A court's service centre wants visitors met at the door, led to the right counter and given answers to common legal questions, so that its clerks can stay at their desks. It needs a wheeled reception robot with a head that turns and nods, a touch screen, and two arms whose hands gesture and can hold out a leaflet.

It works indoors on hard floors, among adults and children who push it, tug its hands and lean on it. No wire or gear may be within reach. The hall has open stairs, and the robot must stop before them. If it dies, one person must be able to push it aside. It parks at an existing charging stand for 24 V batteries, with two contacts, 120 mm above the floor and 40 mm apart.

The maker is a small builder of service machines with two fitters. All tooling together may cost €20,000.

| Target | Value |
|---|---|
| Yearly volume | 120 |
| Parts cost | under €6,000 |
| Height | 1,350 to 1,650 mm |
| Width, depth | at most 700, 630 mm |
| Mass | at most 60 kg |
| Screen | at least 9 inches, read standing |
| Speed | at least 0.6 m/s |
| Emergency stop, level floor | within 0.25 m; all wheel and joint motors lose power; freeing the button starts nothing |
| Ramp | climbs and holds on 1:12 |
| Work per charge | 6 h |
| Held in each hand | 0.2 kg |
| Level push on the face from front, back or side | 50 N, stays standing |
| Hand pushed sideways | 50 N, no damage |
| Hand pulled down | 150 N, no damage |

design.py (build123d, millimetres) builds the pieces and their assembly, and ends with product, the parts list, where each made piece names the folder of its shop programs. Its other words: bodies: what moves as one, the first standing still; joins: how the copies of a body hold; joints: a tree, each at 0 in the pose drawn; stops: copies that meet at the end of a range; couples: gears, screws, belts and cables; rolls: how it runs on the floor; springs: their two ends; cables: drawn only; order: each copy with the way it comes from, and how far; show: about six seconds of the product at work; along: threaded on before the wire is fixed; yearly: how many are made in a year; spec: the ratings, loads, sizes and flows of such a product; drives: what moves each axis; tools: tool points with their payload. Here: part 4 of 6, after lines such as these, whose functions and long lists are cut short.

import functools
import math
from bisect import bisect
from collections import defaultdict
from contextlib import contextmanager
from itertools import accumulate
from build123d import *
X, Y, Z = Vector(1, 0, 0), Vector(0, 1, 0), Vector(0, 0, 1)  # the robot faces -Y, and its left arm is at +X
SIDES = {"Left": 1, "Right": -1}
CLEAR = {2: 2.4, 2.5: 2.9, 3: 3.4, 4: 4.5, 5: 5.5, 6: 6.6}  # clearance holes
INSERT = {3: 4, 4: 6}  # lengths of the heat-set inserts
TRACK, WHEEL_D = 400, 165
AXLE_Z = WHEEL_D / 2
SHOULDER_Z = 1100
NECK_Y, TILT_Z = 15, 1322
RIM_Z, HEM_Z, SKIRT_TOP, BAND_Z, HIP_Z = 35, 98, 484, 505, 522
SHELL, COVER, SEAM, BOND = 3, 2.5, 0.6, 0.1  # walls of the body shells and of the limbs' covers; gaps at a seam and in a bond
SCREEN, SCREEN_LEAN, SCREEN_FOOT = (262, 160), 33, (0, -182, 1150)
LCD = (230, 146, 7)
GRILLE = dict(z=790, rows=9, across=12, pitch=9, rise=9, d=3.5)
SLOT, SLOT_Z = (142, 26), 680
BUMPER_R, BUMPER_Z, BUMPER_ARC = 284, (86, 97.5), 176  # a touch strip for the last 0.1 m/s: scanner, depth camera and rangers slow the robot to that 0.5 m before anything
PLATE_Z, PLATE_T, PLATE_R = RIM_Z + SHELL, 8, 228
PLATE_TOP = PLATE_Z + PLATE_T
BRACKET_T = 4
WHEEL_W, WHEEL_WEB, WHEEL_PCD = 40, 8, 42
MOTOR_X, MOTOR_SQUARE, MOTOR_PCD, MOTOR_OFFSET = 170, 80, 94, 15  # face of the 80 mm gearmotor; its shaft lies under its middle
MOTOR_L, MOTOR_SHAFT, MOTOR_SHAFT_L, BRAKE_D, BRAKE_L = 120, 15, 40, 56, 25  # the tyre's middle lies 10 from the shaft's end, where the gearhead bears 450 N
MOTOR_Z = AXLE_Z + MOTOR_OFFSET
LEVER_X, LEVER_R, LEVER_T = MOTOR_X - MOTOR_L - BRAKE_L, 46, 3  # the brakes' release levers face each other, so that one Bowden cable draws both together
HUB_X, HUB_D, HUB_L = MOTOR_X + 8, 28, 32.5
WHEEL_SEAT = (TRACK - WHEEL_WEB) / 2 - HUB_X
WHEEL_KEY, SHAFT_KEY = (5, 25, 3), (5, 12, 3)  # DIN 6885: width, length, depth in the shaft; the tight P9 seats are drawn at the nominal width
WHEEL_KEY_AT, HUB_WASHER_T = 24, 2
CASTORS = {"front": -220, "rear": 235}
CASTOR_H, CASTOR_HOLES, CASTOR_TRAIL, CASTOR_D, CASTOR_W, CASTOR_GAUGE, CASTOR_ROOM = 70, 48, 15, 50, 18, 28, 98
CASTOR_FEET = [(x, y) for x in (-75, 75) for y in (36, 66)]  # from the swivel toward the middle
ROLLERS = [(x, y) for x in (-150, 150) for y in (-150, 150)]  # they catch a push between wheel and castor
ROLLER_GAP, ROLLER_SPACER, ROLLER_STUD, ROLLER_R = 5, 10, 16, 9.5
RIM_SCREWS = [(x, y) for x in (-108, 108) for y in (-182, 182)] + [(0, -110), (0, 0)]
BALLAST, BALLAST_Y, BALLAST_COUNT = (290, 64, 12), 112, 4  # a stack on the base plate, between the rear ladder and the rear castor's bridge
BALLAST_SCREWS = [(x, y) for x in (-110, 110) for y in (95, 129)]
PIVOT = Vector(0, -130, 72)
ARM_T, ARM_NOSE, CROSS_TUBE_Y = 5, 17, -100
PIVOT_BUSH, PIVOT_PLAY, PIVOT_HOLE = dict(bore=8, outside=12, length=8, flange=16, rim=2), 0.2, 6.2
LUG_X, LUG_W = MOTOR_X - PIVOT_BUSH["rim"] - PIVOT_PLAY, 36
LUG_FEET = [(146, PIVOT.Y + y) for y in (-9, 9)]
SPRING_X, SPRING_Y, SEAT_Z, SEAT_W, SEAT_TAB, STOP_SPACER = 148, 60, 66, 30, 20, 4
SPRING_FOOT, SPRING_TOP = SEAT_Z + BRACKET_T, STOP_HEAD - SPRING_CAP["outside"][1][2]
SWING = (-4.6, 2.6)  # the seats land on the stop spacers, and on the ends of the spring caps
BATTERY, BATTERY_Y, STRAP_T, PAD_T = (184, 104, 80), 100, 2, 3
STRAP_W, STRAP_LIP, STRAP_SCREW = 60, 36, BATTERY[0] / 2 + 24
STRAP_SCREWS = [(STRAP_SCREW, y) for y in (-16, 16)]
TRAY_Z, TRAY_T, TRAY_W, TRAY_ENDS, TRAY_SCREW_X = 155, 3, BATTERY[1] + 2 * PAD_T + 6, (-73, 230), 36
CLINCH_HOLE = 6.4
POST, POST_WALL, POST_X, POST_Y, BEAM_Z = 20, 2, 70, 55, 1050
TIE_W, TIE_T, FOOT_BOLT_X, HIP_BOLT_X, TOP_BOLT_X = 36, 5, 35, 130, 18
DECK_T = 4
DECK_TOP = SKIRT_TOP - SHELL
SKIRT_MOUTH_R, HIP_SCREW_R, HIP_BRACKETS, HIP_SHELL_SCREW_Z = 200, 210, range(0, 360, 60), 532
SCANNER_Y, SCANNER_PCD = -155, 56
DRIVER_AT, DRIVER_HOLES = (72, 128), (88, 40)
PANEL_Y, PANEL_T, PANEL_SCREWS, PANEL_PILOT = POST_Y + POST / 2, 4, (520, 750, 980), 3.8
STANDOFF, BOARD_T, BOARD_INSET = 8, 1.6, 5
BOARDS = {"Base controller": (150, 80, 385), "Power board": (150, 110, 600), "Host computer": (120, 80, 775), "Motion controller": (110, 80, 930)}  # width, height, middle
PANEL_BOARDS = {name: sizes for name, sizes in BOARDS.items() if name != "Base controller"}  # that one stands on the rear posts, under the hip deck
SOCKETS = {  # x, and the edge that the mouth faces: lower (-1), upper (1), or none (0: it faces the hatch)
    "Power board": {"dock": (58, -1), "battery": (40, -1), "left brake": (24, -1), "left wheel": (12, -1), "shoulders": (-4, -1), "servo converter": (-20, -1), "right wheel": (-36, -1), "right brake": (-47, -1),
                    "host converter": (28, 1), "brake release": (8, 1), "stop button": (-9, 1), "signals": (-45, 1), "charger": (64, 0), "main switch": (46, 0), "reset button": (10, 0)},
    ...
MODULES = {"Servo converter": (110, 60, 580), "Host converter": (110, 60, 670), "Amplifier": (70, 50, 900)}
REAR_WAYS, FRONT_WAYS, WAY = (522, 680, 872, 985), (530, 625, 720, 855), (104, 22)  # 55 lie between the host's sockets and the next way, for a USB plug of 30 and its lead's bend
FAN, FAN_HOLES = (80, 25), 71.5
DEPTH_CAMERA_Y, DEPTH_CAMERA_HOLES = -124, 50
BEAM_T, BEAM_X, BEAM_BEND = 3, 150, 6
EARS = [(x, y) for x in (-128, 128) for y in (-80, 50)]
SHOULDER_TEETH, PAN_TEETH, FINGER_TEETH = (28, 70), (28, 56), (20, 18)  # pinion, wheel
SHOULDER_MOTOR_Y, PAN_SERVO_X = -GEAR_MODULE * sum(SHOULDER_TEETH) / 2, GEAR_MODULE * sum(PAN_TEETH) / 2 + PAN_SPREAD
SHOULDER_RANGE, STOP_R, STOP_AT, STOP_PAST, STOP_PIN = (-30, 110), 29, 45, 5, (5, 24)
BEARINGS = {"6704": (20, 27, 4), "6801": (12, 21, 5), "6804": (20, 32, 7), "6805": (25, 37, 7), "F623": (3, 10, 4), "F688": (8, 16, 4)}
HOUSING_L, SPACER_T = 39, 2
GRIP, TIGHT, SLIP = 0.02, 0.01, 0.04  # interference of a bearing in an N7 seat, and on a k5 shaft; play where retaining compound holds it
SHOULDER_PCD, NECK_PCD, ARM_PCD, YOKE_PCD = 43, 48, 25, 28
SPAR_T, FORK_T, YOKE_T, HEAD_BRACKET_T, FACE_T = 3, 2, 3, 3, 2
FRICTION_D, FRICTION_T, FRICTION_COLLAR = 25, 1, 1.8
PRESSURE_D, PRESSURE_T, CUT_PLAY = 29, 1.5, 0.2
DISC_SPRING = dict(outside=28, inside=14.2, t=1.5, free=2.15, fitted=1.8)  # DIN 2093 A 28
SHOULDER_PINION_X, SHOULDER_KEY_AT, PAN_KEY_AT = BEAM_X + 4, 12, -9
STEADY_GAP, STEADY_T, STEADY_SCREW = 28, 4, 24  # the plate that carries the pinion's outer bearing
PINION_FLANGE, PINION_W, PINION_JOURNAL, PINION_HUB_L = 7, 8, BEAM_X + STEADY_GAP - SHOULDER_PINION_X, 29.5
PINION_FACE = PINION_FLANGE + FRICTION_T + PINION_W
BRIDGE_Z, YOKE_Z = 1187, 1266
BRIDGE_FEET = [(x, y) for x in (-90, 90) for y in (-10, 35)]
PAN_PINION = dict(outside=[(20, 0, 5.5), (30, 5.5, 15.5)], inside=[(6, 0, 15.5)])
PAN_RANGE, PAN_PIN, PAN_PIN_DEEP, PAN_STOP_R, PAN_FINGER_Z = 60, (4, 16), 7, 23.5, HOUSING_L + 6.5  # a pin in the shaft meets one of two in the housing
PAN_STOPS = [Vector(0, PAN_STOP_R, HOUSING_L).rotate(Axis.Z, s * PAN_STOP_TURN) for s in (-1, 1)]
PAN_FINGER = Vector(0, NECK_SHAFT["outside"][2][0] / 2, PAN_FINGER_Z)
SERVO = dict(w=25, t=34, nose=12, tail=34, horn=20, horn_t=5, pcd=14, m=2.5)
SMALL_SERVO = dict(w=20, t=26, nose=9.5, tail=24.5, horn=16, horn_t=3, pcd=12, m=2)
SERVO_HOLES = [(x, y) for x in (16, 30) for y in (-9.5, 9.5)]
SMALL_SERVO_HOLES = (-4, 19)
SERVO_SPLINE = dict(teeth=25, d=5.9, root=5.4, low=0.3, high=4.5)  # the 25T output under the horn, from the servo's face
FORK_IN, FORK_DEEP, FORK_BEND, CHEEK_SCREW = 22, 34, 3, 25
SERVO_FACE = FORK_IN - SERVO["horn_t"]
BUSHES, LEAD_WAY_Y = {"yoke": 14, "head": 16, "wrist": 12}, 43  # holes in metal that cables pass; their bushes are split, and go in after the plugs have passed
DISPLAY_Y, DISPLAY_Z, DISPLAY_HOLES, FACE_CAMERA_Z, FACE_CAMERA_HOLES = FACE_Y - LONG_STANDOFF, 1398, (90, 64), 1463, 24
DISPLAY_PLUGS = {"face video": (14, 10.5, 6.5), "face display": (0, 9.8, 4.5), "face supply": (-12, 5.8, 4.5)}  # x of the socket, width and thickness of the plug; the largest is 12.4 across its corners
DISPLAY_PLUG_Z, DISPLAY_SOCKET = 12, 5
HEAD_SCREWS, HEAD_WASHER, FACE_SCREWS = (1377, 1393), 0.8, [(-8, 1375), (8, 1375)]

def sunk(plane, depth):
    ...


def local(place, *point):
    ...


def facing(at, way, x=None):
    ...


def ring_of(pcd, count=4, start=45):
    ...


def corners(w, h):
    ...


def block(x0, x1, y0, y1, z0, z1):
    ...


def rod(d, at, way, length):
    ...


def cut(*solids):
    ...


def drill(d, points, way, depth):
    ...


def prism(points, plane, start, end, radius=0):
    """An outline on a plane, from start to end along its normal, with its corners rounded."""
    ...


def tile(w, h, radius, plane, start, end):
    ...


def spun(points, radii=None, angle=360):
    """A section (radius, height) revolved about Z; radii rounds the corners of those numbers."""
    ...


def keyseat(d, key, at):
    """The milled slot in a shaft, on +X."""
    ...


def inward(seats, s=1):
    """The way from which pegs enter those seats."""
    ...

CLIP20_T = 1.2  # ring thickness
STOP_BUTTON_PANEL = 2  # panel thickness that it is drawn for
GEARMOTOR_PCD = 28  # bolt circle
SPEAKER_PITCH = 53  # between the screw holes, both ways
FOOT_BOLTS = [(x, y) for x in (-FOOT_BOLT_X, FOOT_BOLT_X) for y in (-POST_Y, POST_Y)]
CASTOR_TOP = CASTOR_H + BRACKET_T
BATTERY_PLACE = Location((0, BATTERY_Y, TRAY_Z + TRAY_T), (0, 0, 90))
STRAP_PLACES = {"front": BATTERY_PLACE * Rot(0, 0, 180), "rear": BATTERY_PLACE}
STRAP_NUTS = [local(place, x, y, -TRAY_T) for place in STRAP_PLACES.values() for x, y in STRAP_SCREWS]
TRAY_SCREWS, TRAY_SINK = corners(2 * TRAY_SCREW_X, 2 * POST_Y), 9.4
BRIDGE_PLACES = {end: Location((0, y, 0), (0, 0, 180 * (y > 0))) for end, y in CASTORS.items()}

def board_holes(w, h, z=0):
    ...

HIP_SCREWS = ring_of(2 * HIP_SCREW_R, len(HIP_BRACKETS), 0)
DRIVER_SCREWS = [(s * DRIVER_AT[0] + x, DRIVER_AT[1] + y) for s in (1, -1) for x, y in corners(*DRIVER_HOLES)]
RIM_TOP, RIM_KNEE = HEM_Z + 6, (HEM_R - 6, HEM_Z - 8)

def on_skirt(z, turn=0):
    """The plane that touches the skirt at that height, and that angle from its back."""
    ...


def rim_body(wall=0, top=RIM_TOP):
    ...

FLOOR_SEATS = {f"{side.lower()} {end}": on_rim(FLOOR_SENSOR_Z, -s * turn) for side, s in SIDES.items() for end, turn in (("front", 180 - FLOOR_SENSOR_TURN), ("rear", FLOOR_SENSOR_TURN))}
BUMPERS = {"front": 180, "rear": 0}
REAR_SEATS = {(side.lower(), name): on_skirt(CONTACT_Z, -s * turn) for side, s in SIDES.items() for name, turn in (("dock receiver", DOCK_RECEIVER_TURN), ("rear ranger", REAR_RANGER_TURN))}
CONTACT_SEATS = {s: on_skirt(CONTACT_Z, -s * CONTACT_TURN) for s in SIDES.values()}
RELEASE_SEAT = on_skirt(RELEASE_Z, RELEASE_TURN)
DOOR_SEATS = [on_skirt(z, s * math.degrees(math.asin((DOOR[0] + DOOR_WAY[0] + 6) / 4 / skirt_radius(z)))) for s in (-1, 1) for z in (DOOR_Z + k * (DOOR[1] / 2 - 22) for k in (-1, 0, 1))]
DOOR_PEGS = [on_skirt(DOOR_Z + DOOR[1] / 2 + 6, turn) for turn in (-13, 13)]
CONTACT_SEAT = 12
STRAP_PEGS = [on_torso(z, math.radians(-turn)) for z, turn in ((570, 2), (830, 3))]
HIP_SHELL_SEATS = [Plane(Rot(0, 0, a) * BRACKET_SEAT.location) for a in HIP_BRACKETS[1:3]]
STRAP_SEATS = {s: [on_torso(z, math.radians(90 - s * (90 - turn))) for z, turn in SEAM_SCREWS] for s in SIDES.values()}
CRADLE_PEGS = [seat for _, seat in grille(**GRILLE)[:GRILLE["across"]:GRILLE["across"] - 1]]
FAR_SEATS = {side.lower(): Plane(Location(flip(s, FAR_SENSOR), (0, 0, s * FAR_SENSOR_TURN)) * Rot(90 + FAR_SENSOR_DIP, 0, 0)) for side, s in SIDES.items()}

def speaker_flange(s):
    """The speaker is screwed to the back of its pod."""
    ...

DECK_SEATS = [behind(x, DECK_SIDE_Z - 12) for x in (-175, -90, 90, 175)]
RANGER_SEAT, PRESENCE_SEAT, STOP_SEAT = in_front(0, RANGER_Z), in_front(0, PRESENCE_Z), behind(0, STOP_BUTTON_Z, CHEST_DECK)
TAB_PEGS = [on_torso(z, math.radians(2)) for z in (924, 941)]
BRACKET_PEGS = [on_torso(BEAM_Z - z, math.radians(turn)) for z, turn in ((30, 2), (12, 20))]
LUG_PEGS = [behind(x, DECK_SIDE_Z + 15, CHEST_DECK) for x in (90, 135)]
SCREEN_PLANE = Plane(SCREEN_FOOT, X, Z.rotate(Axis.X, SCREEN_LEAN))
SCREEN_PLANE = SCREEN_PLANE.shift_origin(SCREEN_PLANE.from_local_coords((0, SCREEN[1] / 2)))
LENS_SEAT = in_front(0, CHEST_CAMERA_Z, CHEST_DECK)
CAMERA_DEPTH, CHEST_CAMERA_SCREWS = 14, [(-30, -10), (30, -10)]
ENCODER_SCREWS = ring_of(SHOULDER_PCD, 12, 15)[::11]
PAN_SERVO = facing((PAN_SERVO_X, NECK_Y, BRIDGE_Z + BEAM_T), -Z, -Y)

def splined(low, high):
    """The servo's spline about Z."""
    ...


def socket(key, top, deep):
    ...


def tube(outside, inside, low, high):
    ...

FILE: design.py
def make_cable_bush(hole):
    with BuildPart() as bush:
        add([tube(hole - 0.2, hole - 2, -3, 0), tube(hole + 2.5, hole - 2, 0, 0.8)])
    return bush.part


def make_head_washer():
    return tube(8, 3.2, 0, HEAD_WASHER)


def make_hub_washer():
    return tube(22, 5.3, 0, HUB_WASHER_T)


IDLER_WASHER = 0.8


def make_idler_washer():
    return tube(9, 3.2, 0, IDLER_WASHER)


def make_steady_spacer():
    return tube(10, 4.3, 0, STEADY_GAP)


def make_roller_spacer():
    return tube(20, 6.4, 0, ROLLER_SPACER)


def make_stop_spacer():
    return tube(16, 6.4, 0, STOP_SPACER)


def make_pivot_bush():  # sold oversize for its press fit
    bore, rim = PIVOT_BUSH["bore"] + SLIP, PIVOT_BUSH["rim"]
    with BuildPart() as bush:
        add([tube(PIVOT_BUSH["outside"] + 2 * GRIP, bore, rim - PIVOT_BUSH["length"], 0), tube(PIVOT_BUSH["flange"], bore, 0, rim)])
    return bush.part


def make_clinch_nut():
    with BuildPart() as nut:
        add([tube(CLINCH_HOLE, 5, -0.9, 0), tube(8.7, 5, 0, 2)])
    return nut.part


def make_countersunk_screw():
    with BuildPart() as screw:
        add(spun([(0, -8), (1.6, -8), (2, -7.6), (2, -2.48), (4.48, 0), (0, 0)]))
        socket(2.5, 0, 1.8)
    return screw.part


def make_thumb_screw():
    with BuildPart() as screw:
        add(spun([(0, -10), (2, -10), (2.5, -9.5), (2.5, 0), (5, 0), (5, 7.5), (10, 7.5), (10, 11.5), (0, 11.5)], {5: 1, 7: 0.5}))
    return screw.part


def make_slot_grommet():
    with BuildPart() as grommet:
        for grow, low, high, mode in ((-0.2, 0, PANEL_T, Mode.ADD), (4, PANEL_T, PANEL_T + 1, Mode.ADD), (-2, 0, PANEL_T + 1, Mode.SUBTRACT)):
            with BuildSketch(Plane.XY.offset(low)):
                SlotOverall(WAY[0] + grow, WAY[1] + grow)
            extrude(amount=high - low, mode=mode)
    return grommet.part


def make_bumper():  # a rubber strip that closes a contact wherever it is pressed
    (low, high), root = BUMPER_Z, RIM_KNEE[0] - 7
    with BuildPart() as strip:
        add(spun([(root, low), (BUMPER_R, low), (BUMPER_R, high), (root, high)], {1: 6, 2: 2}, BUMPER_ARC).rotate(Axis.Z, 90 - BUMPER_ARC / 2))
        cut(rim_body(-BOND))
    return strip.part


def make_dowel(d, length):
    with BuildPart() as pin:
        Cylinder(d / 2, length, align=(Align.CENTER, Align.CENTER, Align.MIN))
        chamfer(pin.edges().filter_by(GeomType.CIRCLE), 0.4)
    return pin.part


def make_standoff(length):
    with BuildPart() as standoff:
        with BuildSketch():
            RegularPolygon(2.75, 6, major_radius=False)
        extrude(amount=length)
        add(rod(3, (0, 0, 0), -Z, 5))
        drill(3, [(0, 0, length)], -Z, 6)
    return standoff.part


def make_key(key):
    with BuildPart() as piece:
        with BuildSketch(Plane((0, 0, 0), Z, X)):
            SlotOverall(key[1], key[0])
        extrude(amount=key[0])
    return piece.part


def make_bearing_inner(size):
    d, outside, wide = BEARINGS[size]
    return tube(d + 0.32 * (outside - d), d, 0, wide)


def make_bearing_outer(size):
    d, outside, wide = BEARINGS[size]
    with BuildPart() as ring:
        add(tube(outside, d + 0.32 * (outside - d) + 0.4, 0, wide))
        if size.startswith("F"):
            add(tube(outside + 1.5, outside - 1, 0, 1))
    return ring.part


def make_wheel_motor():  # 80 mm square, four M5 on a circle of 94
    with BuildPart() as motor:
        add(tile(MOTOR_SQUARE, MOTOR_SQUARE, 6, Plane((MOTOR_OFFSET, 0, 0)), -46, 0))
        chamfer(motor.faces().sort_by(Axis.Z)[-1].edges(), 2)
        add([tile(MOTOR_SQUARE, MOTOR_SQUARE, 14, Plane((MOTOR_OFFSET, 0, 0)), -108, -46), rod(58, (MOTOR_OFFSET, 0, -MOTOR_L), Z, 12), rod(34, (0, 0, 0), Z, 3)])
        drill(5, [(x + MOTOR_OFFSET, y, 0) for x, y in ring_of(MOTOR_PCD)], -Z, 12)
        drill(20.2, [(0, 0, 3)], -Z, 23)
    return motor.part


def make_wheel_brake():
    with BuildPart() as brake:
        add(rod(BRAKE_D, (MOTOR_OFFSET, 0, -MOTOR_L), -Z, BRAKE_L))
        fillet(brake.faces().sort_by(Axis.Z)[0].edges(), 2)
    return brake.part


def make_brake_lever():
    with BuildPart() as lever:
        with BuildSketch():
            Circle(15)
            with Locations((LEVER_R / 2, 0)):
                SlotCenterToCenter(LEVER_R, 12)
            with Locations((LEVER_R, 0)):
                Circle(1.25, mode=Mode.SUBTRACT)
        extrude(amount=LEVER_T)
    return lever.part


def make_wheel_motor_shaft():
    with BuildPart() as shaft:
        add([rod(20, (0, 0, HUB_X - MOTOR_X), -Z, 28), rod(MOTOR_SHAFT, (0, 0, 0), Z, MOTOR_SHAFT_L)])
        cut(keyseat(MOTOR_SHAFT, WHEEL_KEY, WHEEL_KEY_AT))
        drill(5, [(0, 0, MOTOR_SHAFT_L)], -Z, 12)
    return shaft.part


TYRE_SEAT = WHEEL_D / 2 - 13


def make_wheel_rim():
    web, lip = TYRE_SEAT - 7, TYRE_SEAT - 5
    with BuildPart() as rim:
        add(spun([(HUB_D / 2 + 0.05, 0), (web, 0), (lip, -16), (TYRE_SEAT, -16), (TYRE_SEAT, 24), (lip, 24), (web, WHEEL_WEB), (HUB_D / 2 + 0.05, WHEEL_WEB)]))
        with Locations(*ring_of(WHEEL_PCD)):
            Hole(CLEAR[6] / 2)
        with PolarLocations(45, 8):
            Hole(10)
    return rim.part


def make_wheel_tyre():
    with BuildPart() as tyre:
        add(spun([(TYRE_SEAT, -16), (WHEEL_D / 2, -16), (WHEEL_D / 2, WHEEL_W - 16), (TYRE_SEAT, WHEEL_W - 16)], {1: 7, 2: 7}))
    return tyre.part


CASTOR_AXLE = Vector(-CASTOR_TRAIL, 0, CASTOR_D / 2 - CASTOR_H)


def make_castor_plate():
    with BuildPart() as plate:
        add(tile(60, 60, 5, Plane.XY, -2, 0))
        with GridLocations(CASTOR_HOLES, CASTOR_HOLES, 2, 2):
            Hole(3.1)
        add(spun([(0, -2), (14.4, -2), (18.4, -5.6), (4, -5.6), (4, -12.2), (5.8, -12.2), (3.6, -14), (0, -14)]))  # ball race and king pin
    return plate.part


def make_castor_fork():  # a web between the two wheels
    web, reach = (CASTOR_GAUGE - CASTOR_W) / 2 - 0.2, (CASTOR_GAUGE + CASTOR_W) / 2 - 2.8
    with BuildPart() as fork:
        add(prism([(16, -8), (16, -18), (-9, -53), (-23, -53), (-23, -36), (-16, -8)], Plane.XZ, -web, web))
        add([spun([(0, -10), (20, -10), (18.4, -5.8), (0, -5.8)]), rod(18, (0, 0, -9), -Z, 8), rod(8, CASTOR_AXLE - Y * reach, Y, 2 * reach)])
        add([rod(12, CASTOR_AXLE + Y * (s * reach), Y * s, 2) for s in (-1, 1)])
        cut(rod(8.2, (0, 0, 0), -Z, 13), rod(12, (0, 0, -12), -Z, 2.3))
    return fork.part


def make_castor_wheel():
    r, half = CASTOR_D / 2, CASTOR_W / 2
    with BuildPart() as wheel:
        add(spun([(4.1, -half), (r, -half), (r, half), (18, half), (17, half - 3), (4.1, half - 3)], {1: 3, 2: 3}))
    return wheel.part


ROLLER_BALL = ROLLER_GAP + ROLLER_R + ROLLER_SPACER - PLATE_Z


def make_roller_cup():
    with BuildPart() as cup:
        add([rod(30, (0, 0, -5), -Z, 11), rod(6, (0, 0, 0), Z, ROLLER_STUD)])
        with BuildSketch():
            RegularPolygon(12, 6, major_radius=False)
        extrude(amount=-5)
        cut(Solid.make_sphere(ROLLER_R + 0.05).moved(Pos(0, 0, ROLLER_BALL)))
    return cup.part


def make_roller_ball():
    with BuildPart() as piece:
        with Locations((0, 0, ROLLER_BALL)):
            Sphere(ROLLER_R)
    return piece.part


BATTERY_SOCKETS = {name: Vector(BATTERY[0] / 2 + 10, y, BATTERY[2] - 16) for name, y in (("power", -40), ("gauge", 40))}


def make_battery():
    with BuildPart() as pack:
        add(tile(*BATTERY[:2], 6, Plane.XY, 0, BATTERY[2]))
        chamfer(pack.edges().group_by(Axis.Z)[-1], 2)
        add([tile(16, 12, 2, Plane(mouth, Y, X), -12, 0) for mouth in BATTERY_SOCKETS.values()])  # keyed sockets
    return pack.part


def module(w, h, holes, flange, case, fins=0):
    """A board or a flange with four holes, and the block that stands on it."""
    with BuildPart() as unit:
        add([tile(w, h, 3, Plane.XY, 0, flange), tile(*case[:2], 2, Plane.XY, flange, case[2])])
        if fins:
            with Locations((0, 0, case[2])):
                with GridLocations(case[0] / (fins + 1), 1, fins, 1):
                    Box(case[0] / (fins + 1) / 2, case[1], case[2] * 0.7, mode=Mode.SUBTRACT)
        with Locations(*holes):
            Hole(CLEAR[3] / 2)
    return unit.part


def make_wheel_driver():
    return module(96, 50, corners(*DRIVER_HOLES), 2, (76, 50, 23), 7)


def make_converter():
    w, h, _ = MODULES["Servo converter"]
    return module(w, h, board_holes(w, h), 2, (84, h, 22), 9)


def make_amplifier():
    w, h, _ = MODULES["Amplifier"]
    return module(w, h, board_holes(w, h), 2, (30, 30, 16), 4)


def make_host_computer():
    w, h, _ = BOARDS["Host computer"]
    with BuildPart() as host:
        add(module(w, h, board_holes(w, h), BOARD_T, (40, 40, 16), 6))
        add([block(-x - 7.5, -x + 7.5, *sorted((edge * h / 2, edge * (h / 2 - 16))), BOARD_T, 10) for x, edge in SOCKETS["Host computer"].values()])
    return host.part


def make_fan():
    with BuildPart() as fan:
        add(tile(FAN[0], FAN[0], 4, Plane.XY, 0, FAN[1]))
        cut(tube(77, 34, 0, FAN[1]))
        with PolarLocations(27, 4):
            Box(24, 4, 3, align=(Align.CENTER, Align.CENTER, Align.MIN))
        add([block(15, 37, -0.6, 0.6, -10, 10).rotate(Axis.X, 40).moved(Rot(0, 0, 360 * k / 7) * Pos(0, 0, 14)) for k in range(7)])
        with GridLocations(FAN_HOLES, FAN_HOLES, 2, 2):
            Hole(2.2)
    return fan.part


def make_laser_scanner():
    with BuildPart() as scanner:
        add(spun([(0, 0), (38, 0), (38, 20), (34, 21), (35, 22), (34, 41), (0, 41)], {5: 4}))
        drill(3, [(x, y, 0) for x, y in ring_of(SCANNER_PCD)], Z, 7)
        drill(10, [(x, -28, (BAND_Z + HIP_Z) / 2 - DECK_TOP) for x in (-12, 12)], -Y, 10)
    return scanner.part


def make_depth_camera():
    with BuildPart() as camera:
        add(tile(100, 24, 8, Plane.XY, 0, 22))
        drill(3, [(s * DEPTH_CAMERA_HOLES / 2, 0, 0) for s in (-1, 1)], Z, 7)
        drill(9, [(x, 0, 22) for x in (-35, 0, 35)], -Z, 1.5)
    return camera.part


def make_touch_screen():
    with BuildPart() as screen:
        add([tile(*SCREEN, 4, Plane.XY, 2 * BOND, 2), tile(*LCD[:2], 1, Plane.XY, -LCD[2], 2 * BOND)])
    return screen.part


def make_face_display():
    with BuildPart() as display:
        add(tile(165, 100, 2, Plane.XY, 0, 7))
        drill(3, [(x, y, 0) for x, y in corners(*DISPLAY_HOLES)], Z, 5.5)
        add([tile(w, t, 1, Plane((x, DISPLAY_PLUG_Z, 0)), -DISPLAY_SOCKET, 0) for x, w, t in DISPLAY_PLUGS.values()])  # its sockets
    return display.part


def make_face_camera():
    with BuildPart() as camera:
        add([tile(34, 22, 2, Plane.XY, 0, 7), rod(12, (0, 0, 7), Z, 8)])
        drill(3, [(s * FACE_CAMERA_HOLES / 2, 0, 0) for s in (-1, 1)], Z, 5.5)
    return camera.part


def make_chest_camera():
    with BuildPart() as camera:
        add([block(-36, 36, -20, 6, -2, 0), rod(7.6, (0, 0, 0), Z, CAMERA_DEPTH - 0.5), block(-10, 10, -16, -6, -8, -2)])
        drill(3.2, [(x, y, 0) for x, y in CHEST_CAMERA_SCREWS], -Z, 2)
    return camera.part


def panel_part(m, collar, high, deep):
    """A round part whose collar seats on a panel at z = 0, with a threaded body behind it."""
    with BuildPart() as piece:
        add(spun([(0, -deep), (m / 2 - 1.5, -deep), (m / 2 - 1.5, -12), (m / 2, -12), (m / 2, 0), (collar / 2, 0), (collar / 2, high), (0, high)], {6: min(high - 0.5, 2)}))
    return piece.part


def make_ranger():
    return panel_part(16, 19, 1.5, 22)


def make_floor_sensor():
    with BuildPart() as sensor:
        add(panel_part(12, 15, 1.5, 20))
        drill(9, [(0, 0, 1.5)], -Z, 0.8)  # its window
    return sensor.part


def make_reset_button():
    return panel_part(16, 19, 3, 26)


RELEASE_DEEP = 40


def make_release_knob():
    with BuildPart() as knob:
        add(panel_part(16, 19, 1.5, RELEASE_DEEP))
        add(spun([(0, 1), (5, 1), (5, 9), (14, 11), (14, 18), (0, 18)], {4: 3}))
        cut(block(-1, 1, -4, 4, 12, 19))  # for the clerks' key
    return knob.part


def make_presence_sensor():
    return panel_part(22, 25, 2, 24)


def make_main_switch():
    return panel_part(19, 22, 3, 30)


def make_charging_socket():
    with BuildPart() as jack:
        add(panel_part(12, 15, 2.5, 20))
        cut(tube(5.7, 2, -7, 3))
    return jack.part


def make_panel_nut(m):
    with BuildPart() as nut:
        with BuildSketch():
            RegularPolygon(m / 2 + 1.5, 6, major_radius=False)
            Circle(m / 2, mode=Mode.SUBTRACT)
        extrude(amount=3)
    return nut.part


def make_encoder_ring():
    return tube(30, 20.05, 0, 5)


def make_encoder_reader():
    with BuildPart() as reader:
        add(block(15.5, 30, -11, 11, 0, 9))
        drill(CLEAR[3], [(x, y, 0) for x, y in ENCODER_SCREWS], Z, 9)
    return reader.part


def servo_case(size):
    """The horn's axis is Z, the face under the horn is z = 0, and the case runs along +X."""
    add(tile(size["nose"] + size["tail"], size["w"], 2, Plane(((size["tail"] - size["nose"]) / 2, 0, 0)), -size["t"], 0))
    cut(rod(6.2, (0, 0, 0), -Z, 5), block(size["tail"] - 4, size["tail"], -5, 5, -size["t"] / 2 - 3, -size["t"] / 2 + 3))  # the bus sockets lie in its end


def servo_horn(size):
    with BuildPart() as horn:
        add([rod(size["horn"] - SLIP, (0, 0, 0.2), Z, size["horn_t"] - 0.2), rod(6, (0, 0, -5), Z, 6)])
        drill(size["m"], [(x, y, 0) for x, y in ring_of(size["pcd"])], Z, size["horn_t"])
    return horn.part


IDLER_FACE = SERVO_FACE + FORK_IN - 1  # from the servo's face to the idler bearing


def make_servo():
    with BuildPart() as case:
        servo_case(SERVO)
        add(rod(5, (0, 0, -IDLER_FACE), Z, IDLER_FACE - SERVO["t"]))
        drill(3, [(0, 0, -IDLER_FACE)], Z, 8)
        drill(2.5, [(x, y, 0) for x, y in SERVO_HOLES], -Z, 6)
        drill(2.5, [(x, y, -SERVO["t"]) for x, y in SERVO_HOLES], Z, 6)
    return case.part


def make_servo_horn():
    return servo_horn(SERVO)


def make_servo_spline():
    with BuildPart() as shaft:
        add([rod(6, (0, 0, -5), Z, 5 + SERVO_SPLINE["low"]), splined(SERVO_SPLINE["low"], SERVO_SPLINE["high"])])
    return shaft.part


def make_small_servo():
    with BuildPart() as case:
        servo_case(SMALL_SERVO)
        for s in (-1, 1):
            drill(2, [(x, s * SMALL_SERVO["w"] / 2, -SMALL_SERVO["t"] / 2) for x in SMALL_SERVO_HOLES], -Y * s, 5)
    return case.part


def make_small_servo_horn():
    return servo_horn(SMALL_SERVO)


# ---------------------------------------------------------------- where each copy sits, and in which order it goes in
PLACES, BODIES, JOINS, ORDER = defaultdict(list), defaultdict(list, frame=[]), [], [[]]
JOINTS, COUPLES, DRIVES, TOOLS, WHEELS, SPRINGS = [], [], [], [], [], []


def copy(piece, place=Location(), body="frame"):
    PLACES[piece].append(place)
    name = f"{piece}-{len(PLACES[piece])}"
    BODIES[body].append(name)
    return name


def step(names, way=None, travel=0):
    ORDER[-1].append({"put": list(names)} | ({"from": [round(v, 5) for v in way], "travel": travel} if way else {}))


def step_by(names, *moves):
    """A step of several straight moves, from the place outward."""
    ORDER[-1].append({"put": list(names), "path": [[round(v, 4) for v in move] for move in moves]})


def put(piece, place=Location(), way=None, travel=0, body="frame", **joins):
    """One copy and its step; joins such as glue="Skirt-1" name what it is joined to."""
    name = copy(piece, place, body)
    step([name], way, travel)
    JOINS.extend([name, other, how] for how, others in joins.items() for other in ([others] if isinstance(others, str) else others))
    return name


@contextmanager
def group(name, way, travel):
    """What is built on the bench, and then goes in as one."""
    ORDER.append([])
    yield
    steps = ORDER.pop()
    ORDER[-1].append({"group": name, "steps": steps})
    step(["@" + name], way, travel)


def screws(piece, seats, way, body="frame", beside=None):
    """Screws whose heads bear at seats and point along way; beside is where they come from, if not straight. Those without lock washer or nut go in with threadlocker."""
    names, travel = [copy(piece, facing(seat, way), body) for seat in seats], float(piece.rpartition("x")[2]) + 2
    if beside:
        step_by(names, way * travel, beside)
    else:
        step(names, way, travel)


def lock_nuts(seats, way, body, travel=13):
    step([copy("Lock nut M6", facing(seat, way), body) for seat in seats], way, travel)


def inserts(m, host, seats, way, body="frame"):
    names = [copy(f"Insert M{m}", facing(seat, way), body) for seat in seats]
    step(names, way, INSERT[m] + 2)
    JOINS.extend([name, host, "press"] for name in names)  # knurled, and melted in with a hot tip


def bearing(size, place, way, seat, seat_body, shaft_body, how="press", beside=None, travel=12):
    """Presses or bonds a bearing into its seat, and gives its inner ring."""
    outer, inner = copy(f"Bearing {size} outer", place, seat_body), copy(f"Bearing {size} inner", place, shaft_body)
    if beside:
        step_by([outer, inner], way * travel, beside)
    else:
        step([outer, inner], way, travel)
    JOINS.append([outer, seat, how])
    return inner


def cable_bush(where, host, at, way, body):
    put(f"Cable bush {BUSHES[where]}", facing(at, way), way, 6, body, glue=host)


def hinge(name, on, moves, at, axis, **more):
    JOINTS.append({"name": name, "type": "hinge", "on": on, "moves": moves, "at": list(at), "axis": list(axis), **more})


def drive(joint, by, rated, peak, speed, brake=False):
    DRIVES.append({"joint": joint, "by": by, "rated": rated, "peak": peak, "speed": speed, "brake": brake})

def meshed(wheel, teeth, at, way):
    """The place of a pinion at that point, turned so that its teeth fall between the wheel's."""
    plane = Plane(wheel)
    to = plane.to_local_coords(Vector(at))
    phase = math.degrees(math.atan2(to.Y, to.X)) * teeth[1] / 360
    return facing(at, way, -(plane.x_dir * to.X + plane.y_dir * to.Y)) * Rot(0, 0, -way.dot(plane.z_dir) * (0.5 - phase) * 360 / teeth[0])


def servo(kind, place, horn_place, body, horn_body, way=None, travel=0, output="horn"):
    names = [copy(kind, place, body), copy(f"{kind} {output}", horn_place, horn_body)]
    step(names, way, travel)
    return names


def close_clutch(face, body):
    """What goes on a clutch's hub, from the outer face of the piece that slips."""
    heights = accumulate((0, FRICTION_T, PRESSURE_T, DISC_SPRING["fitted"]))
    for piece, z in zip(("Friction ring", "Pressure plate", "Disc spring", "Clutch nut"), heights):
        put(piece, face * Pos(0, 0, z), Plane(face).z_dir, 18, body)


def unit(pieces, place, way, travel):
    """The parts of one bought unit, which go in together."""
    names = [copy(piece, place) for piece in pieces]
    step(names, way, travel)
    return names


def panel_fitting(piece, seat, m, outside=-1, inside=-5):
    put(piece, seat.offset(outside).location, seat.z_dir, 50)
    put(f"Panel nut M{m}", seat.offset(inside - 3).location, -seat.z_dir, 36)


def castor(name, y, body="frame"):
    place = Location((0, y, CASTOR_H), (0, 0, -90))
    wheels = {f"{name} castor {side.lower()} wheel": facing(CASTOR_AXLE + Y * s * CASTOR_GAUGE / 2, Y * s) for side, s in SIDES.items()}
    tyres = [copy("Castor wheel", place * seat, wheel) for wheel, seat in wheels.items()]
    step([copy("Castor plate", place, body), copy("Castor fork", place, f"{name} castor fork"), *tyres], -Z, 80)
    screws("Button screw M6x16", [(a, y + b, CASTOR_TOP) for a, b in corners(CASTOR_HOLES, CASTOR_HOLES)], Z, body)
    lock_nuts([(a, y + b, CASTOR_H - 2) for a, b in corners(CASTOR_HOLES, CASTOR_HOLES)], -Z, body, 11)
    hinge(f"{name} castor swivel", body, f"{name} castor fork", (0, y, CASTOR_H), Z)
    for wheel, tyre in zip(wheels, tyres):
        hinge(wheel, f"{name} castor fork", wheel, local(place, *CASTOR_AXLE), X)
        WHEELS.append([wheel, tyre])


def build_drive(side, s):
    body, out = f"{side.lower()} wheel", X * s
    axle = lambda x: facing((s * x, 0, AXLE_Z), out, Z)
    motor = [copy("Wheel motor", axle(MOTOR_X), "carrier"), copy("Wheel motor shaft", axle(MOTOR_X), body)]
    brake = [copy("Wheel brake", axle(MOTOR_X), "carrier"), copy("Brake lever", facing((s * LEVER_X, 0, MOTOR_Z), -out, Y + Z), "carrier")]
    step_by(motor + brake, -out * (MOTOR_SHAFT_L + 2), Z * 120)
    screws("Button screw M5x12", [local(axle(MOTOR_X + ARM_T), a + MOTOR_OFFSET, b, 0) for a, b in ring_of(MOTOR_PCD)], out, "carrier")
    put("Wheel key", axle(MOTOR_X + WHEEL_KEY_AT) * Pos(MOTOR_SHAFT / 2 - WHEEL_KEY[2], 0), Z, 6, body, press=motor[1])
    put("Wheel hub", axle(HUB_X), out, 40, body)
    put("Hub washer", axle(HUB_X + HUB_L), out, 5, body)
    screws("Cap screw M5x12", [(s * (HUB_X + HUB_L + HUB_WASHER_T), 0, AXLE_Z)], out, body)
    wheel = [copy(piece, axle(HUB_X + WHEEL_SEAT), body) for piece in ("Wheel rim", "Wheel tyre")]
    step(wheel, out, 40)
    screws("Cap screw M6x16", [local(axle(HUB_X + WHEEL_SEAT + WHEEL_WEB), a, b, 0) for a, b in ring_of(WHEEL_PCD)], out, body)
    hinge(body, "carrier", body, (s * TRACK / 2, 0, AXLE_Z), X)
    drive(body, motor, 5, 12, 417, brake=True)  # the controller holds it to 0.6 m/s
    WHEELS.append([body, wheel[1]])


def build_carrier():
    hinge("suspension", "frame", "carrier", PIVOT, X, range=list(SWING), holds_by="load")  # below 0 the wheels follow the floor into a dip
    with group("drive carrier", Z, 150):
        tube_copy = put("Cross tube", facing((0, CROSS_TUBE_Y, PIVOT.Z), X, Y), body="carrier")
        arms = {s: put("Motor bracket", Pos(s * (MOTOR_X + ARM_T / 2), 0), X * s, 10, "carrier", weld=tube_copy) for s in SIDES.values()}  # MIG fillet welds
        for s, arm in arms.items():
            put("Spring seat", facing((s * SPRING_X, SPRING_Y, SEAT_Z), Z, X * s), -X * s, 10, "carrier", weld=arm)
        for s, arm in arms.items():
            put("Pivot bush", facing(PIVOT + X * s * MOTOR_X, -X * s), -X * s, 12, "carrier", press=arm)
        for side, s in SIDES.items():
            build_drive(side, s)
    for s in SIDES.values():
        put("Pivot screw", facing(PIVOT + X * s * LUG_X, X * s), X * s, 25)
        lock_nuts([PIVOT + X * s * (LUG_X - BRACKET_T)], -X * s, "frame")
        post = Pos(s * SPRING_X, SPRING_Y)
        spring = put("Wheel spring", post * Pos(0, 0, SPRING_FOOT), Z, 30)
        cap = put("Spring cap", post * Pos(0, 0, SPRING_TOP), Z, 50)
        put("Stop screw", post * Pos(0, 0, PLATE_TOP + STOP_SPACER), Z, 90)
        SPRINGS.append({"copy": spring, "from": ["carrier", list(local(post, 0, 0, SPRING_FOOT))], "to": ["frame", list(local(post, 0, 0, SPRING_TOP))]})


def build_chassis():
    put("Base plate", Pos(0, 0, PLATE_Z))
    step([copy("Pivot lug", Location((0, PIVOT.Y, 0), (0, 0, 90 - 90 * s))) for s in SIDES.values()], Z, 10)
    screws("Lock screw M5x10", [(s * x, y, PLATE_TOP + BRACKET_T) for s in SIDES.values() for x, y in LUG_FEET], Z)
    step([copy("Stop spacer", Pos(s * SPRING_X, SPRING_Y, PLATE_TOP)) for s in SIDES.values()], Z, 10)
    build_carrier()
    for end, place in BRIDGE_PLACES.items():
        with group(f"{end} castor", Z, 80):
            put("Castor bridge", place)
            castor(end, CASTORS[end])
        screws("Lock screw M5x10", [local(place, x, y, PLATE_TOP + BRACKET_T) for x, y in CASTOR_FEET], Z)
    for k in range(BALLAST_COUNT):
        put("Ballast plate", Pos(0, BALLAST_Y, PLATE_TOP + k * BALLAST[2]), Z, 60)
    screws("Cap screw M6x55", [(x, y, PLATE_TOP + BALLAST_COUNT * BALLAST[2]) for x, y in BALLAST_SCREWS], Z)
    for x, y in ROLLERS:
        seat = Pos(x, y, PLATE_Z - ROLLER_SPACER)
        put("Roller spacer", seat, -Z, 10)
        unit(["Roller cup", "Roller ball"], seat, -Z, ROLLER_STUD + 4)
    with group("under-rim", -Z, 110):
        rim = put("Under-rim")
        put("Castor guard", Location(), -Z, 60, glue=rim)
        for seat in FLOOR_SEATS.values():
            panel_fitting("Floor sensor", seat, 12, BOND / 2, -SHELL - 0.15)
        for turn in BUMPERS.values():
            put("Bumper", Rot(0, 0, turn), -Z, 70, glue=rim)
    screws("Button screw M4x8", [(x, y, RIM_Z) for x, y in RIM_SCREWS], -Z)


def build_frame():  # to reach a drive: lay the robot down, unplug through the door, take out the four foot bolts, and draw the whole chassis out of the hem
    for name, s in (("front", -1), ("rear", 1)):
        turn = Location((0, s * POST_Y, 0), (0, 0, 90 - 90 * s))
        with group(f"{name} ladder", Z, 120):
            posts = [copy("Post", turn * Pos(x, 0)) for x in (-POST_X, POST_X)]
            step(posts)
            put("Hip tie", turn * Pos(0, 0, DECK_TOP - DECK_T - TIE_T), -Z, 450, weld=posts)  # MIG fillet welds
            put("Battery tie", turn * Pos(0, 0, TRAY_Z - TIE_T), -Z, 125, weld=posts)
            put("Foot tie", turn * Pos(0, 0, PLATE_TOP), -Z, 15, weld=posts)
            put("Top tie", turn * Pos(0, 0, BEAM_Z - TIE_T), Z, 15, weld=posts)
    screws("Button screw M5x16", [(x, y, PLATE_Z) for x, y in FOOT_BOLTS], -Z)
    with group("battery tray", Z, 30):
        tray = put("Battery tray")
        nuts = [copy("Clinch nut M5", facing(at, -Z)) for at in STRAP_NUTS]
        step(nuts, -Z, 5)
        JOINS.extend([nut, tray, "press"] for nut in nuts)
        for s in (-1, 1):
            put("Tray pad", facing((s * (TRAY_W / 2 - TRAY_T), BATTERY_Y, TRAY_Z + 13), -X * s, Y), Z, 20, glue=tray)
    screws("Countersunk screw M4x8", [(x, y, TRAY_Z + TRAY_T - 0.22) for x, y in TRAY_SCREWS], Z)
    strap_down("front", "Lock screw M5x10")


def strap_down(end, screw):
    place = STRAP_PLACES[end]
    with group(f"{end} battery strap", Plane(place).x_dir, 140 if end == "rear" else 20):
        strap = put("Battery strap", place)
        put("Battery pad", place * Pos((BATTERY[0] - STRAP_LIP) / 2, 0, BATTERY[2] - 1), -Z, 10, glue=strap)
    screws(screw, [local(place, x, y, STRAP_T) for x, y in STRAP_SCREWS], Z)


def build_battery():  # to change it: the door off, two plugs and two thumb screws out, all just behind it, and the pack slides out
    put("Battery", BATTERY_PLACE, Y, 300)
    strap_down("rear", "Thumb screw M5x10")
    put("Battery door", Location(), Y, 40)
    for seat in DOOR_SEATS:
        screws("Button screw M3x6", [sunk(seat, 0.8)], seat.z_dir)


def build_deck():
    with group("hip deck", Z, 600):
        put("Hip deck", Pos(0, 0, DECK_TOP - DECK_T))
        put("Laser scanner", Pos(0, SCANNER_Y, DECK_TOP), Z, 20)
        screws("Cap screw M3x10", [(x, y + SCANNER_Y, DECK_TOP - DECK_T) for x, y in ring_of(SCANNER_PCD)], -Z)
        step([copy("Wheel driver", Pos(s * DRIVER_AT[0], DRIVER_AT[1], DECK_TOP)) for s in (1, -1)], Z, 20)
        screws("Cap screw M3x6", [(x, y, DECK_TOP + 2) for x, y in DRIVER_SCREWS], Z)
    screws("Lock screw M5x10", [(x, y, DECK_TOP) for x, y in corners(2 * HIP_BOLT_X, 2 * POST_Y)], Z)


def build_skirt():
    with group("skirt", Z, 1000):
        skirt = put("Skirt")
        frame = put("Door frame", Location(), inward(DOOR_PEGS), 40, glue=skirt)
        for seat in DOOR_SEATS:
            inserts(3, frame, [sunk(seat, SHELL + 0.2)], seat.z_dir)
        for (_, name), seat in REAR_SEATS.items():
            panel_fitting("Ranger" if name == "rear ranger" else "Dock receiver", seat, 16, 1.5 * BOND, -SHELL - 0.25)
        put("Contact block", Location(), -on_skirt(0).z_dir, 20)
        for seat in CONTACT_SEATS.values():
            put("Charging contact", seat.offset(1.5 * BOND).location, seat.z_dir, 15)
            screws("Cap screw M4x8", [sunk(seat, CONTACT_SEAT)], -seat.z_dir)
    put("Release knob", RELEASE_SEAT.offset(1.5 * BOND).location, RELEASE_SEAT.z_dir, RELEASE_DEEP + 10)
    nut = RELEASE_SEAT.offset(-SHELL - 3.3)
    free = nut.origin - nut.z_dir * RELEASE_DEEP
    step_by([copy("Panel nut M16", nut.location)], free - nut.origin, -X * free.X, Y * 140)  # through the door
    brackets = [copy("Front hip bracket" if a > 180 else "Hip bracket", Rot(0, 0, a)) for a in HIP_BRACKETS]
    step(brackets, Z, 20)
    screws("Cap screw M4x12", [(x, y, SKIRT_TOP + 5) for x, y in HIP_SCREWS], Z)
    for bracket, seat in zip(brackets[1:3], HIP_SHELL_SEATS):
        inserts(4, bracket, [sunk(seat, SHELL + 0.25)], seat.z_dir)
    put("Trim ring", Pos(0, 0, SKIRT_TOP + SEAM), Z, 600, glue=brackets)
    put("Hip band", Pos(0, 0, BAND_Z), Z, 600, glue=brackets)


def mount_board(name, face):
    w, h, z = BOARDS[name]
    step([copy("Standoff", face * Pos(x, y)) for x, y in board_holes(w, h, z)], Y, 10)
    put(name, face * Pos(0, z, STANDOFF), Y, 20)
    screws("Cap screw M3x6", [local(face, x, y, STANDOFF + BOARD_T) for x, y in board_holes(w, h, z)], Y)


def line_slots(panel_copy, place, ways):
    for z in ways:
        put("Slot grommet", place * Pos(0, z), Plane(place).z_dir, 8, glue=panel_copy)


def build_electronics():
    rear, front = facing((0, PANEL_Y, 0), Y, -X), facing((0, -PANEL_Y, 0), -Y, X)
    mount_board("Base controller", rear)
    with group("rear panel", Y, 25):
        line_slots(put("Rear panel", rear), rear, REAR_WAYS)
        for name in PANEL_BOARDS:
            mount_board(name, rear * Pos(0, 0, PANEL_T))
    with group("front panel", -Y, 25):
        line_slots(put("Front panel", front), front, FRONT_WAYS)
        for name, (w, h, z) in MODULES.items():
            put(name, front * Pos(0, z, PANEL_T), -Y, 20)
            screws("Cap screw M3x6", [local(front, x, y, PANEL_T + 2) for x, y in board_holes(w, h, z)], -Y)
        put("Fan", front * Pos(0, GRILLE["z"], PANEL_T), -Y, 20)
        screws("Cap screw M4x30", [local(front, x, y + GRILLE["z"], PANEL_T + FAN[1]) for x, y in corners(FAN_HOLES, FAN_HOLES)], -Y)
    for s in (-1, 1):
        screws("Tapping screw 4.8x13", [(x, s * (PANEL_Y + PANEL_T), z) for x in (-POST_X, POST_X) for z in PANEL_SCREWS], Y * s)


def build_hip():
    with group("hip front", -Y, 120):
        shell = put("Hip front")
        put("Slot window", Location(), Y, 30, glue=shell)
        with group("depth camera", inward(CRADLE_PEGS), 60):
            cradle = put("Camera cradle")
            put("Depth camera", facing((0, DEPTH_CAMERA_Y, SLOT_Z), -Y, X), -Y, 30)
            screws("Cap screw M3x10", [(s * DEPTH_CAMERA_HOLES / 2, DEPTH_CAMERA_Y + 5, SLOT_Z) for s in (-1, 1)], Y)
            for seat in FAR_SEATS.values():
                panel_fitting("Floor sensor", seat, 12, 0, -SHELL)
        JOINS.append([cradle, shell, "glue"])
        for side, s in SIDES.items():
            flange = speaker_flange(s)
            put(f"{side} speaker pod", Location(), -flange.z_dir, 30, glue=shell)
            unit([f"Speaker {part}" for part in ("frame", "magnet", "cone", "terminals")], flange.location * Rot(0, 0, 180), -flange.z_dir, 15)
            screws("Tapping screw 2.9x9.5", [flange.from_local_coords(p) for p in corners(SPEAKER_PITCH, SPEAKER_PITCH)], -flange.z_dir)
            strap = put(f"{side} seam strap", Location(), inward(STRAP_PEGS, s), 20, glue=shell)
            for seat in STRAP_SEATS[s]:
                inserts(4, strap, [sunk(seat, SHELL + 0.25)], seat.z_dir)
    with group("chest shell", Z, 220):
        chest = put("Chest shell")
        for side, s in SIDES.items():
            inserts(4, put(f"{side} chest bracket", Location(), inward(BRACKET_PEGS, s), 40, glue=chest), [(x, y, BEAM_Z) for x, y in EARS if x * s > 0], Z)
            put(f"{side} waist tab", Location(), inward(TAB_PEGS, s), 20, glue=chest)
        panel_fitting("Ranger", RANGER_SEAT, 16, BOND, -SHELL - 0.2)
        panel_fitting("Presence sensor", PRESENCE_SEAT, 22, 2 * BOND, -SHELL - 0.3)


def shoulder_axis(s, x):
    """A place on the shoulder's axis, with its X toward the key and the stop pin."""
    return facing((s * x, 0, SHOULDER_Z), X * s, Y.rotate(Axis.X, STOP_AT))


def build_shoulder(side, s):
    name, out = side.lower(), X * s
    arm, rotor = f"{name} upper arm", f"{name} shoulder pinion"
    seat = facing((s * BEAM_X, 0, SHOULDER_Z), -out, Z)
    with group(f"{name} shoulder housing", -out, 10):
        housing = put("Shoulder housing", seat)
        rings = [bearing("6804", seat * Pos(0, 0, at), way, housing, "frame", arm) for at, way in ((0, out), (HOUSING_L - 7, -out))]
    screws("Cap screw M4x10", [local(seat, a, b, 0) for a, b in ring_of(SHOULDER_PCD)], out)
    wheel_place = shoulder_axis(s, BEAM_X)
    pinion_place = meshed(wheel_place, SHOULDER_TEETH, (s * SHOULDER_PINION_X, SHOULDER_MOTOR_Y, SHOULDER_Z), out) * Rot(0, 0, 180)  # the set screw faces away from the wheel
    face = facing((s * (BEAM_X - BEAM_T), SHOULDER_MOTOR_Y, SHOULDER_Z), out, Y)
    motor = [copy("Shoulder gearbox", face), copy("Shoulder motor shaft", pinion_place * Pos(0, 0, BEAM_X - BEAM_T - SHOULDER_PINION_X), rotor)]
    step([*motor, copy("Shoulder motor", face)], -out, 24)
    screws("Cap screw M3x8", [local(face, a, b, BEAM_T) for a, b in ring_of(GEARMOTOR_PCD)], out)
    with group(f"{name} shoulder shaft", out, 80):
        shaft = put("Shoulder shaft", wheel_place, body=arm, press=rings)
        put("Shaft key", wheel_place * Pos(10 - SHAFT_KEY[2], 0, SHOULDER_KEY_AT), Plane(wheel_place).x_dir, 8, arm, press=shaft)
        wheel = put("Shoulder wheel", wheel_place, -out, 75, arm)
        put("Stop pin", wheel_place * Pos(STOP_R, 0, 20 - STOP_PIN[1]), -out, 12, arm, press=wheel)
    with group(f"{name} shoulder clutch", out, 20):  # run in, and set with a torque wrench to slip at 6 to 6.5 N m
        hub = put("Pinion hub", pinion_place, body=rotor)
        put("Friction ring", pinion_place * facing(Z * (PINION_FACE - PINION_W), -Z), out, 25, rotor)
        pinion = put("Shoulder pinion", pinion_place * Pos(0, 0, PINION_FACE - PINION_W), out, 25, rotor)
        close_clutch(pinion_place * Pos(0, 0, PINION_FACE), rotor)
    put("Set screw", facing(local(pinion_place, 9, 0, PINION_FLANGE / 2), Plane(pinion_place).x_dir), Plane(pinion_place).x_dir, 10, rotor)
    steady_place = facing((s * (BEAM_X + STEADY_GAP), SHOULDER_MOTOR_Y, SHOULDER_Z), out, Z)
    step([copy("Steady spacer", steady_place * Pos(end * STEADY_SCREW, 0, -STEADY_GAP)) for end in (-1, 1)], out, 30)
    with group(f"{name} pinion steady", out, 15):
        JOINS.append([bearing("6801", steady_place, out, put("Pinion steady", steady_place), "frame", rotor), hub, "glue"])
    screws("Cap screw M4x40", [local(steady_place, end * STEADY_SCREW, 0, STEADY_T) for end in (-1, 1)], out)
    put("Bearing spacer", wheel_place * Pos(0, 0, -HOUSING_L - SPACER_T), -out, 14, arm)
    put("Circlip 20", wheel_place * Pos(0, 0, -HOUSING_L - SPACER_T - CLIP20_T), -out, 14, arm, snap=shaft)
    put("Encoder ring", wheel_place * Pos(0, 0, -HOUSING_L - 9), -out, 10, arm, glue=shaft)
    put("Encoder reader", seat * Pos(0, 0, HOUSING_L), -out, 14)
    screws("Cap screw M3x16", [local(seat, a, b, HOUSING_L + 9) for a, b in ENCODER_SCREWS], -out)
    hinge(f"{name} shoulder", "frame", arm, (s * BEAM_X, 0, SHOULDER_Z), -X, range=list(SHOULDER_RANGE))
    hinge(rotor, "frame", rotor, (s * BEAM_X, SHOULDER_MOTOR_Y, SHOULDER_Z), -X)
    COUPLES.append({"follows": rotor, "drive": f"{name} shoulder", "ratio": -SHOULDER_TEETH[1] / SHOULDER_TEETH[0], "between": [pinion, wheel]})
    drive(f"{name} shoulder", motor, 7, 14, 45)  # 3 N m at the gearbox, times 2.5, less the mesh's loss; the clutch slips just over the peak, and stop pin and encoder lie on the arm's side of it


def build_pan():
    foot = Pos(0, NECK_Y, BRIDGE_Z)
    with group("neck bridge", Z, 150):
        put("Neck bridge")
        with group("neck housing", Z, 10):
            housing = put("Neck housing", foot)
            rings = [bearing("6805", foot * Pos(0, 0, at), way, housing, "frame", "neck") for at, way in ((0, -Z), (HOUSING_L - 7, Z))]
            for at in PAN_STOPS:
                put("Pan pin", foot * Pos(at - Z * PAN_PIN_DEEP), Z, 12, press=housing)
        screws("Cap screw M4x10", [local(foot, a, b, 0) for a, b in ring_of(NECK_PCD)], -Z)
        wheel_place = facing((0, NECK_Y, BRIDGE_Z), -Z, X)
        pinion_place = meshed(wheel_place, PAN_TEETH, local(PAN_SERVO, 0, 0, SERVO["horn_t"]), -Z)
        motor = servo("Servo", PAN_SERVO, pinion_place * Pos(0, 0, -SERVO["horn_t"]), "frame", "pan pinion", Z, 12)
        screws("Button screw M2.5x8", [local(PAN_SERVO, a, b, BEAM_T) for a, b in SERVO_HOLES], -Z)
        with group("neck shaft", Z, 70):
            shaft = put("Neck shaft", foot, body="neck", press=rings)
            put("Pan pin", foot * facing(PAN_FINGER - Y * PAN_PIN_DEEP, Y), Y, 12, "neck", press=shaft)
        put("Shaft key", foot * Pos(12.5 - SHAFT_KEY[2], 0, PAN_KEY_AT), X, 8, "neck", press=shaft)
        wheel = put("Pan wheel", wheel_place, -Z, 30, "neck")
        put("Circlip 25", foot * Pos(0, 0, -18.2), -Z, 10, "neck", snap=shaft)
        pinion = put("Pan pinion", pinion_place, -Z, 25, "pan pinion")
        screws("Cap screw M2.5x20", [local(pinion_place, a, b, PAN_PINION["inside"][0][2]) for a, b in ring_of(SERVO["pcd"])], -Z, "pan pinion")
    screws("Cap screw M3x6", [(x, y, BEAM_Z + 2 * BEAM_T) for x, y in BRIDGE_FEET], Z)
    hinge("head pan", "frame", "neck", (0, NECK_Y, BRIDGE_Z), Z, range=[-PAN_RANGE, PAN_RANGE])
    hinge("pan pinion", "frame", "pan pinion", (PAN_SERVO_X, NECK_Y, BRIDGE_Z), Z)
    COUPLES.append({"follows": "pan pinion", "drive": "head pan", "ratio": -PAN_TEETH[1] / PAN_TEETH[0], "between": [pinion, wheel]})
    drive("head pan", motor, 2, 4, 60)  # of 5.7 and 11 N m that servo and gears give; its current is limited


def build_chest():
    with group("shoulder beam", Z, 120):
        put("Shoulder beam")
        for side, s in SIDES.items():
            build_shoulder(side, s)
        build_pan()
    screws("Cap screw M5x8", [(x, y, BEAM_Z + BEAM_T) for x, y in corners(2 * TOP_BOLT_X, 2 * POST_Y)], Z)
    screws("Cap screw M4x8", [(x, y, BEAM_Z + BEAM_T) for x, y in EARS], Z)
    with group("chest deck", Z, 220):
        deck = put("Chest deck")
        for side, s in SIDES.items():
            with group(f"{side.lower()} deck lug", inward(LUG_PEGS, s), 40):
                lug = put(f"{side} deck lug", glue=deck)
                for seat in DECK_SEATS[1 + s:3 + s]:
                    inserts(4, lug, [sunk(seat, SHELL + 0.8)], seat.z_dir)
        put("Camera seat", Location(), Y, 40, glue=deck)
        put("Chest camera", LENS_SEAT.offset(-CAMERA_DEPTH).location, -LENS_SEAT.z_dir, 20)
        screws("Tapping screw 2.9x9.5", [LENS_SEAT.from_local_coords((x, y, -CAMERA_DEPTH - 2)) for x, y in CHEST_CAMERA_SCREWS], -LENS_SEAT.z_dir)
        unit(["Stop button body", "Stop button head"], STOP_SEAT.location, STOP_SEAT.z_dir, 20)
        put("Stop button nut", STOP_SEAT.offset(STOP_BUTTON_PANEL - SHELL - 0.3).location, -STOP_SEAT.z_dir, 15)
        put("Stop button contacts", STOP_SEAT.location, -STOP_SEAT.z_dir, 15)
        put("Neck collar", Pos(0, NECK_Y), Z, 25, glue=deck)
        put("Touch screen", SCREEN_PLANE.location, SCREEN_PLANE.z_dir, 20, glue=deck)  # foam tape
        put("Screen bezel", Location(), SCREEN_PLANE.z_dir, 20, glue=deck)
    for side, s in SIDES.items():
        put(f"{side} shoulder trim", Location(), Vector(s, 0, 1).normalized(), 60, glue=deck)
    for seat in DECK_SEATS:
        screws("Button screw M4x8", [seat.origin], seat.z_dir)


def fork(piece, sizes, place, body):
    """A fork, screwed to what it carries."""
    plane = Plane(place)
    name = put(piece, place, plane.z_dir, 10, body)
    screws("Button screw M3x6", [local(place, x, y, -FORK_DEEP) for x, y in sizes["screws"]], plane.z_dir, body)
    return name


def fasten_fork(name, sizes, place, body, host_body, washer=0):
    """Fastens a fork to the horn or in its clutch, and by its idler bearing to the servo's back."""
    out, idler = Plane(place).x_dir, local(place, -FORK_IN - 3, 0, 0)
    bearing(sizes["idler"], facing(idler, out), -out, name, body, host_body)
    if sizes.get("clutch"):
        close_clutch(facing(local(place, FORK_IN + FORK_T, 0, 0), out, Z), body)  # run in, and set with a spring balance at the knuckles to slip at 4.5 to 5 N m
    else:
        screws("Button screw M2.5x6", [local(place, FORK_IN + FORK_T, a, b) for a, b in ring_of(SERVO["pcd"])], out, body)
    if washer:
        put("Idler washer", facing(idler, -out), -out, 5, host_body)
    screws("Button screw M3x10", [idler - out * washer], -out, host_body)
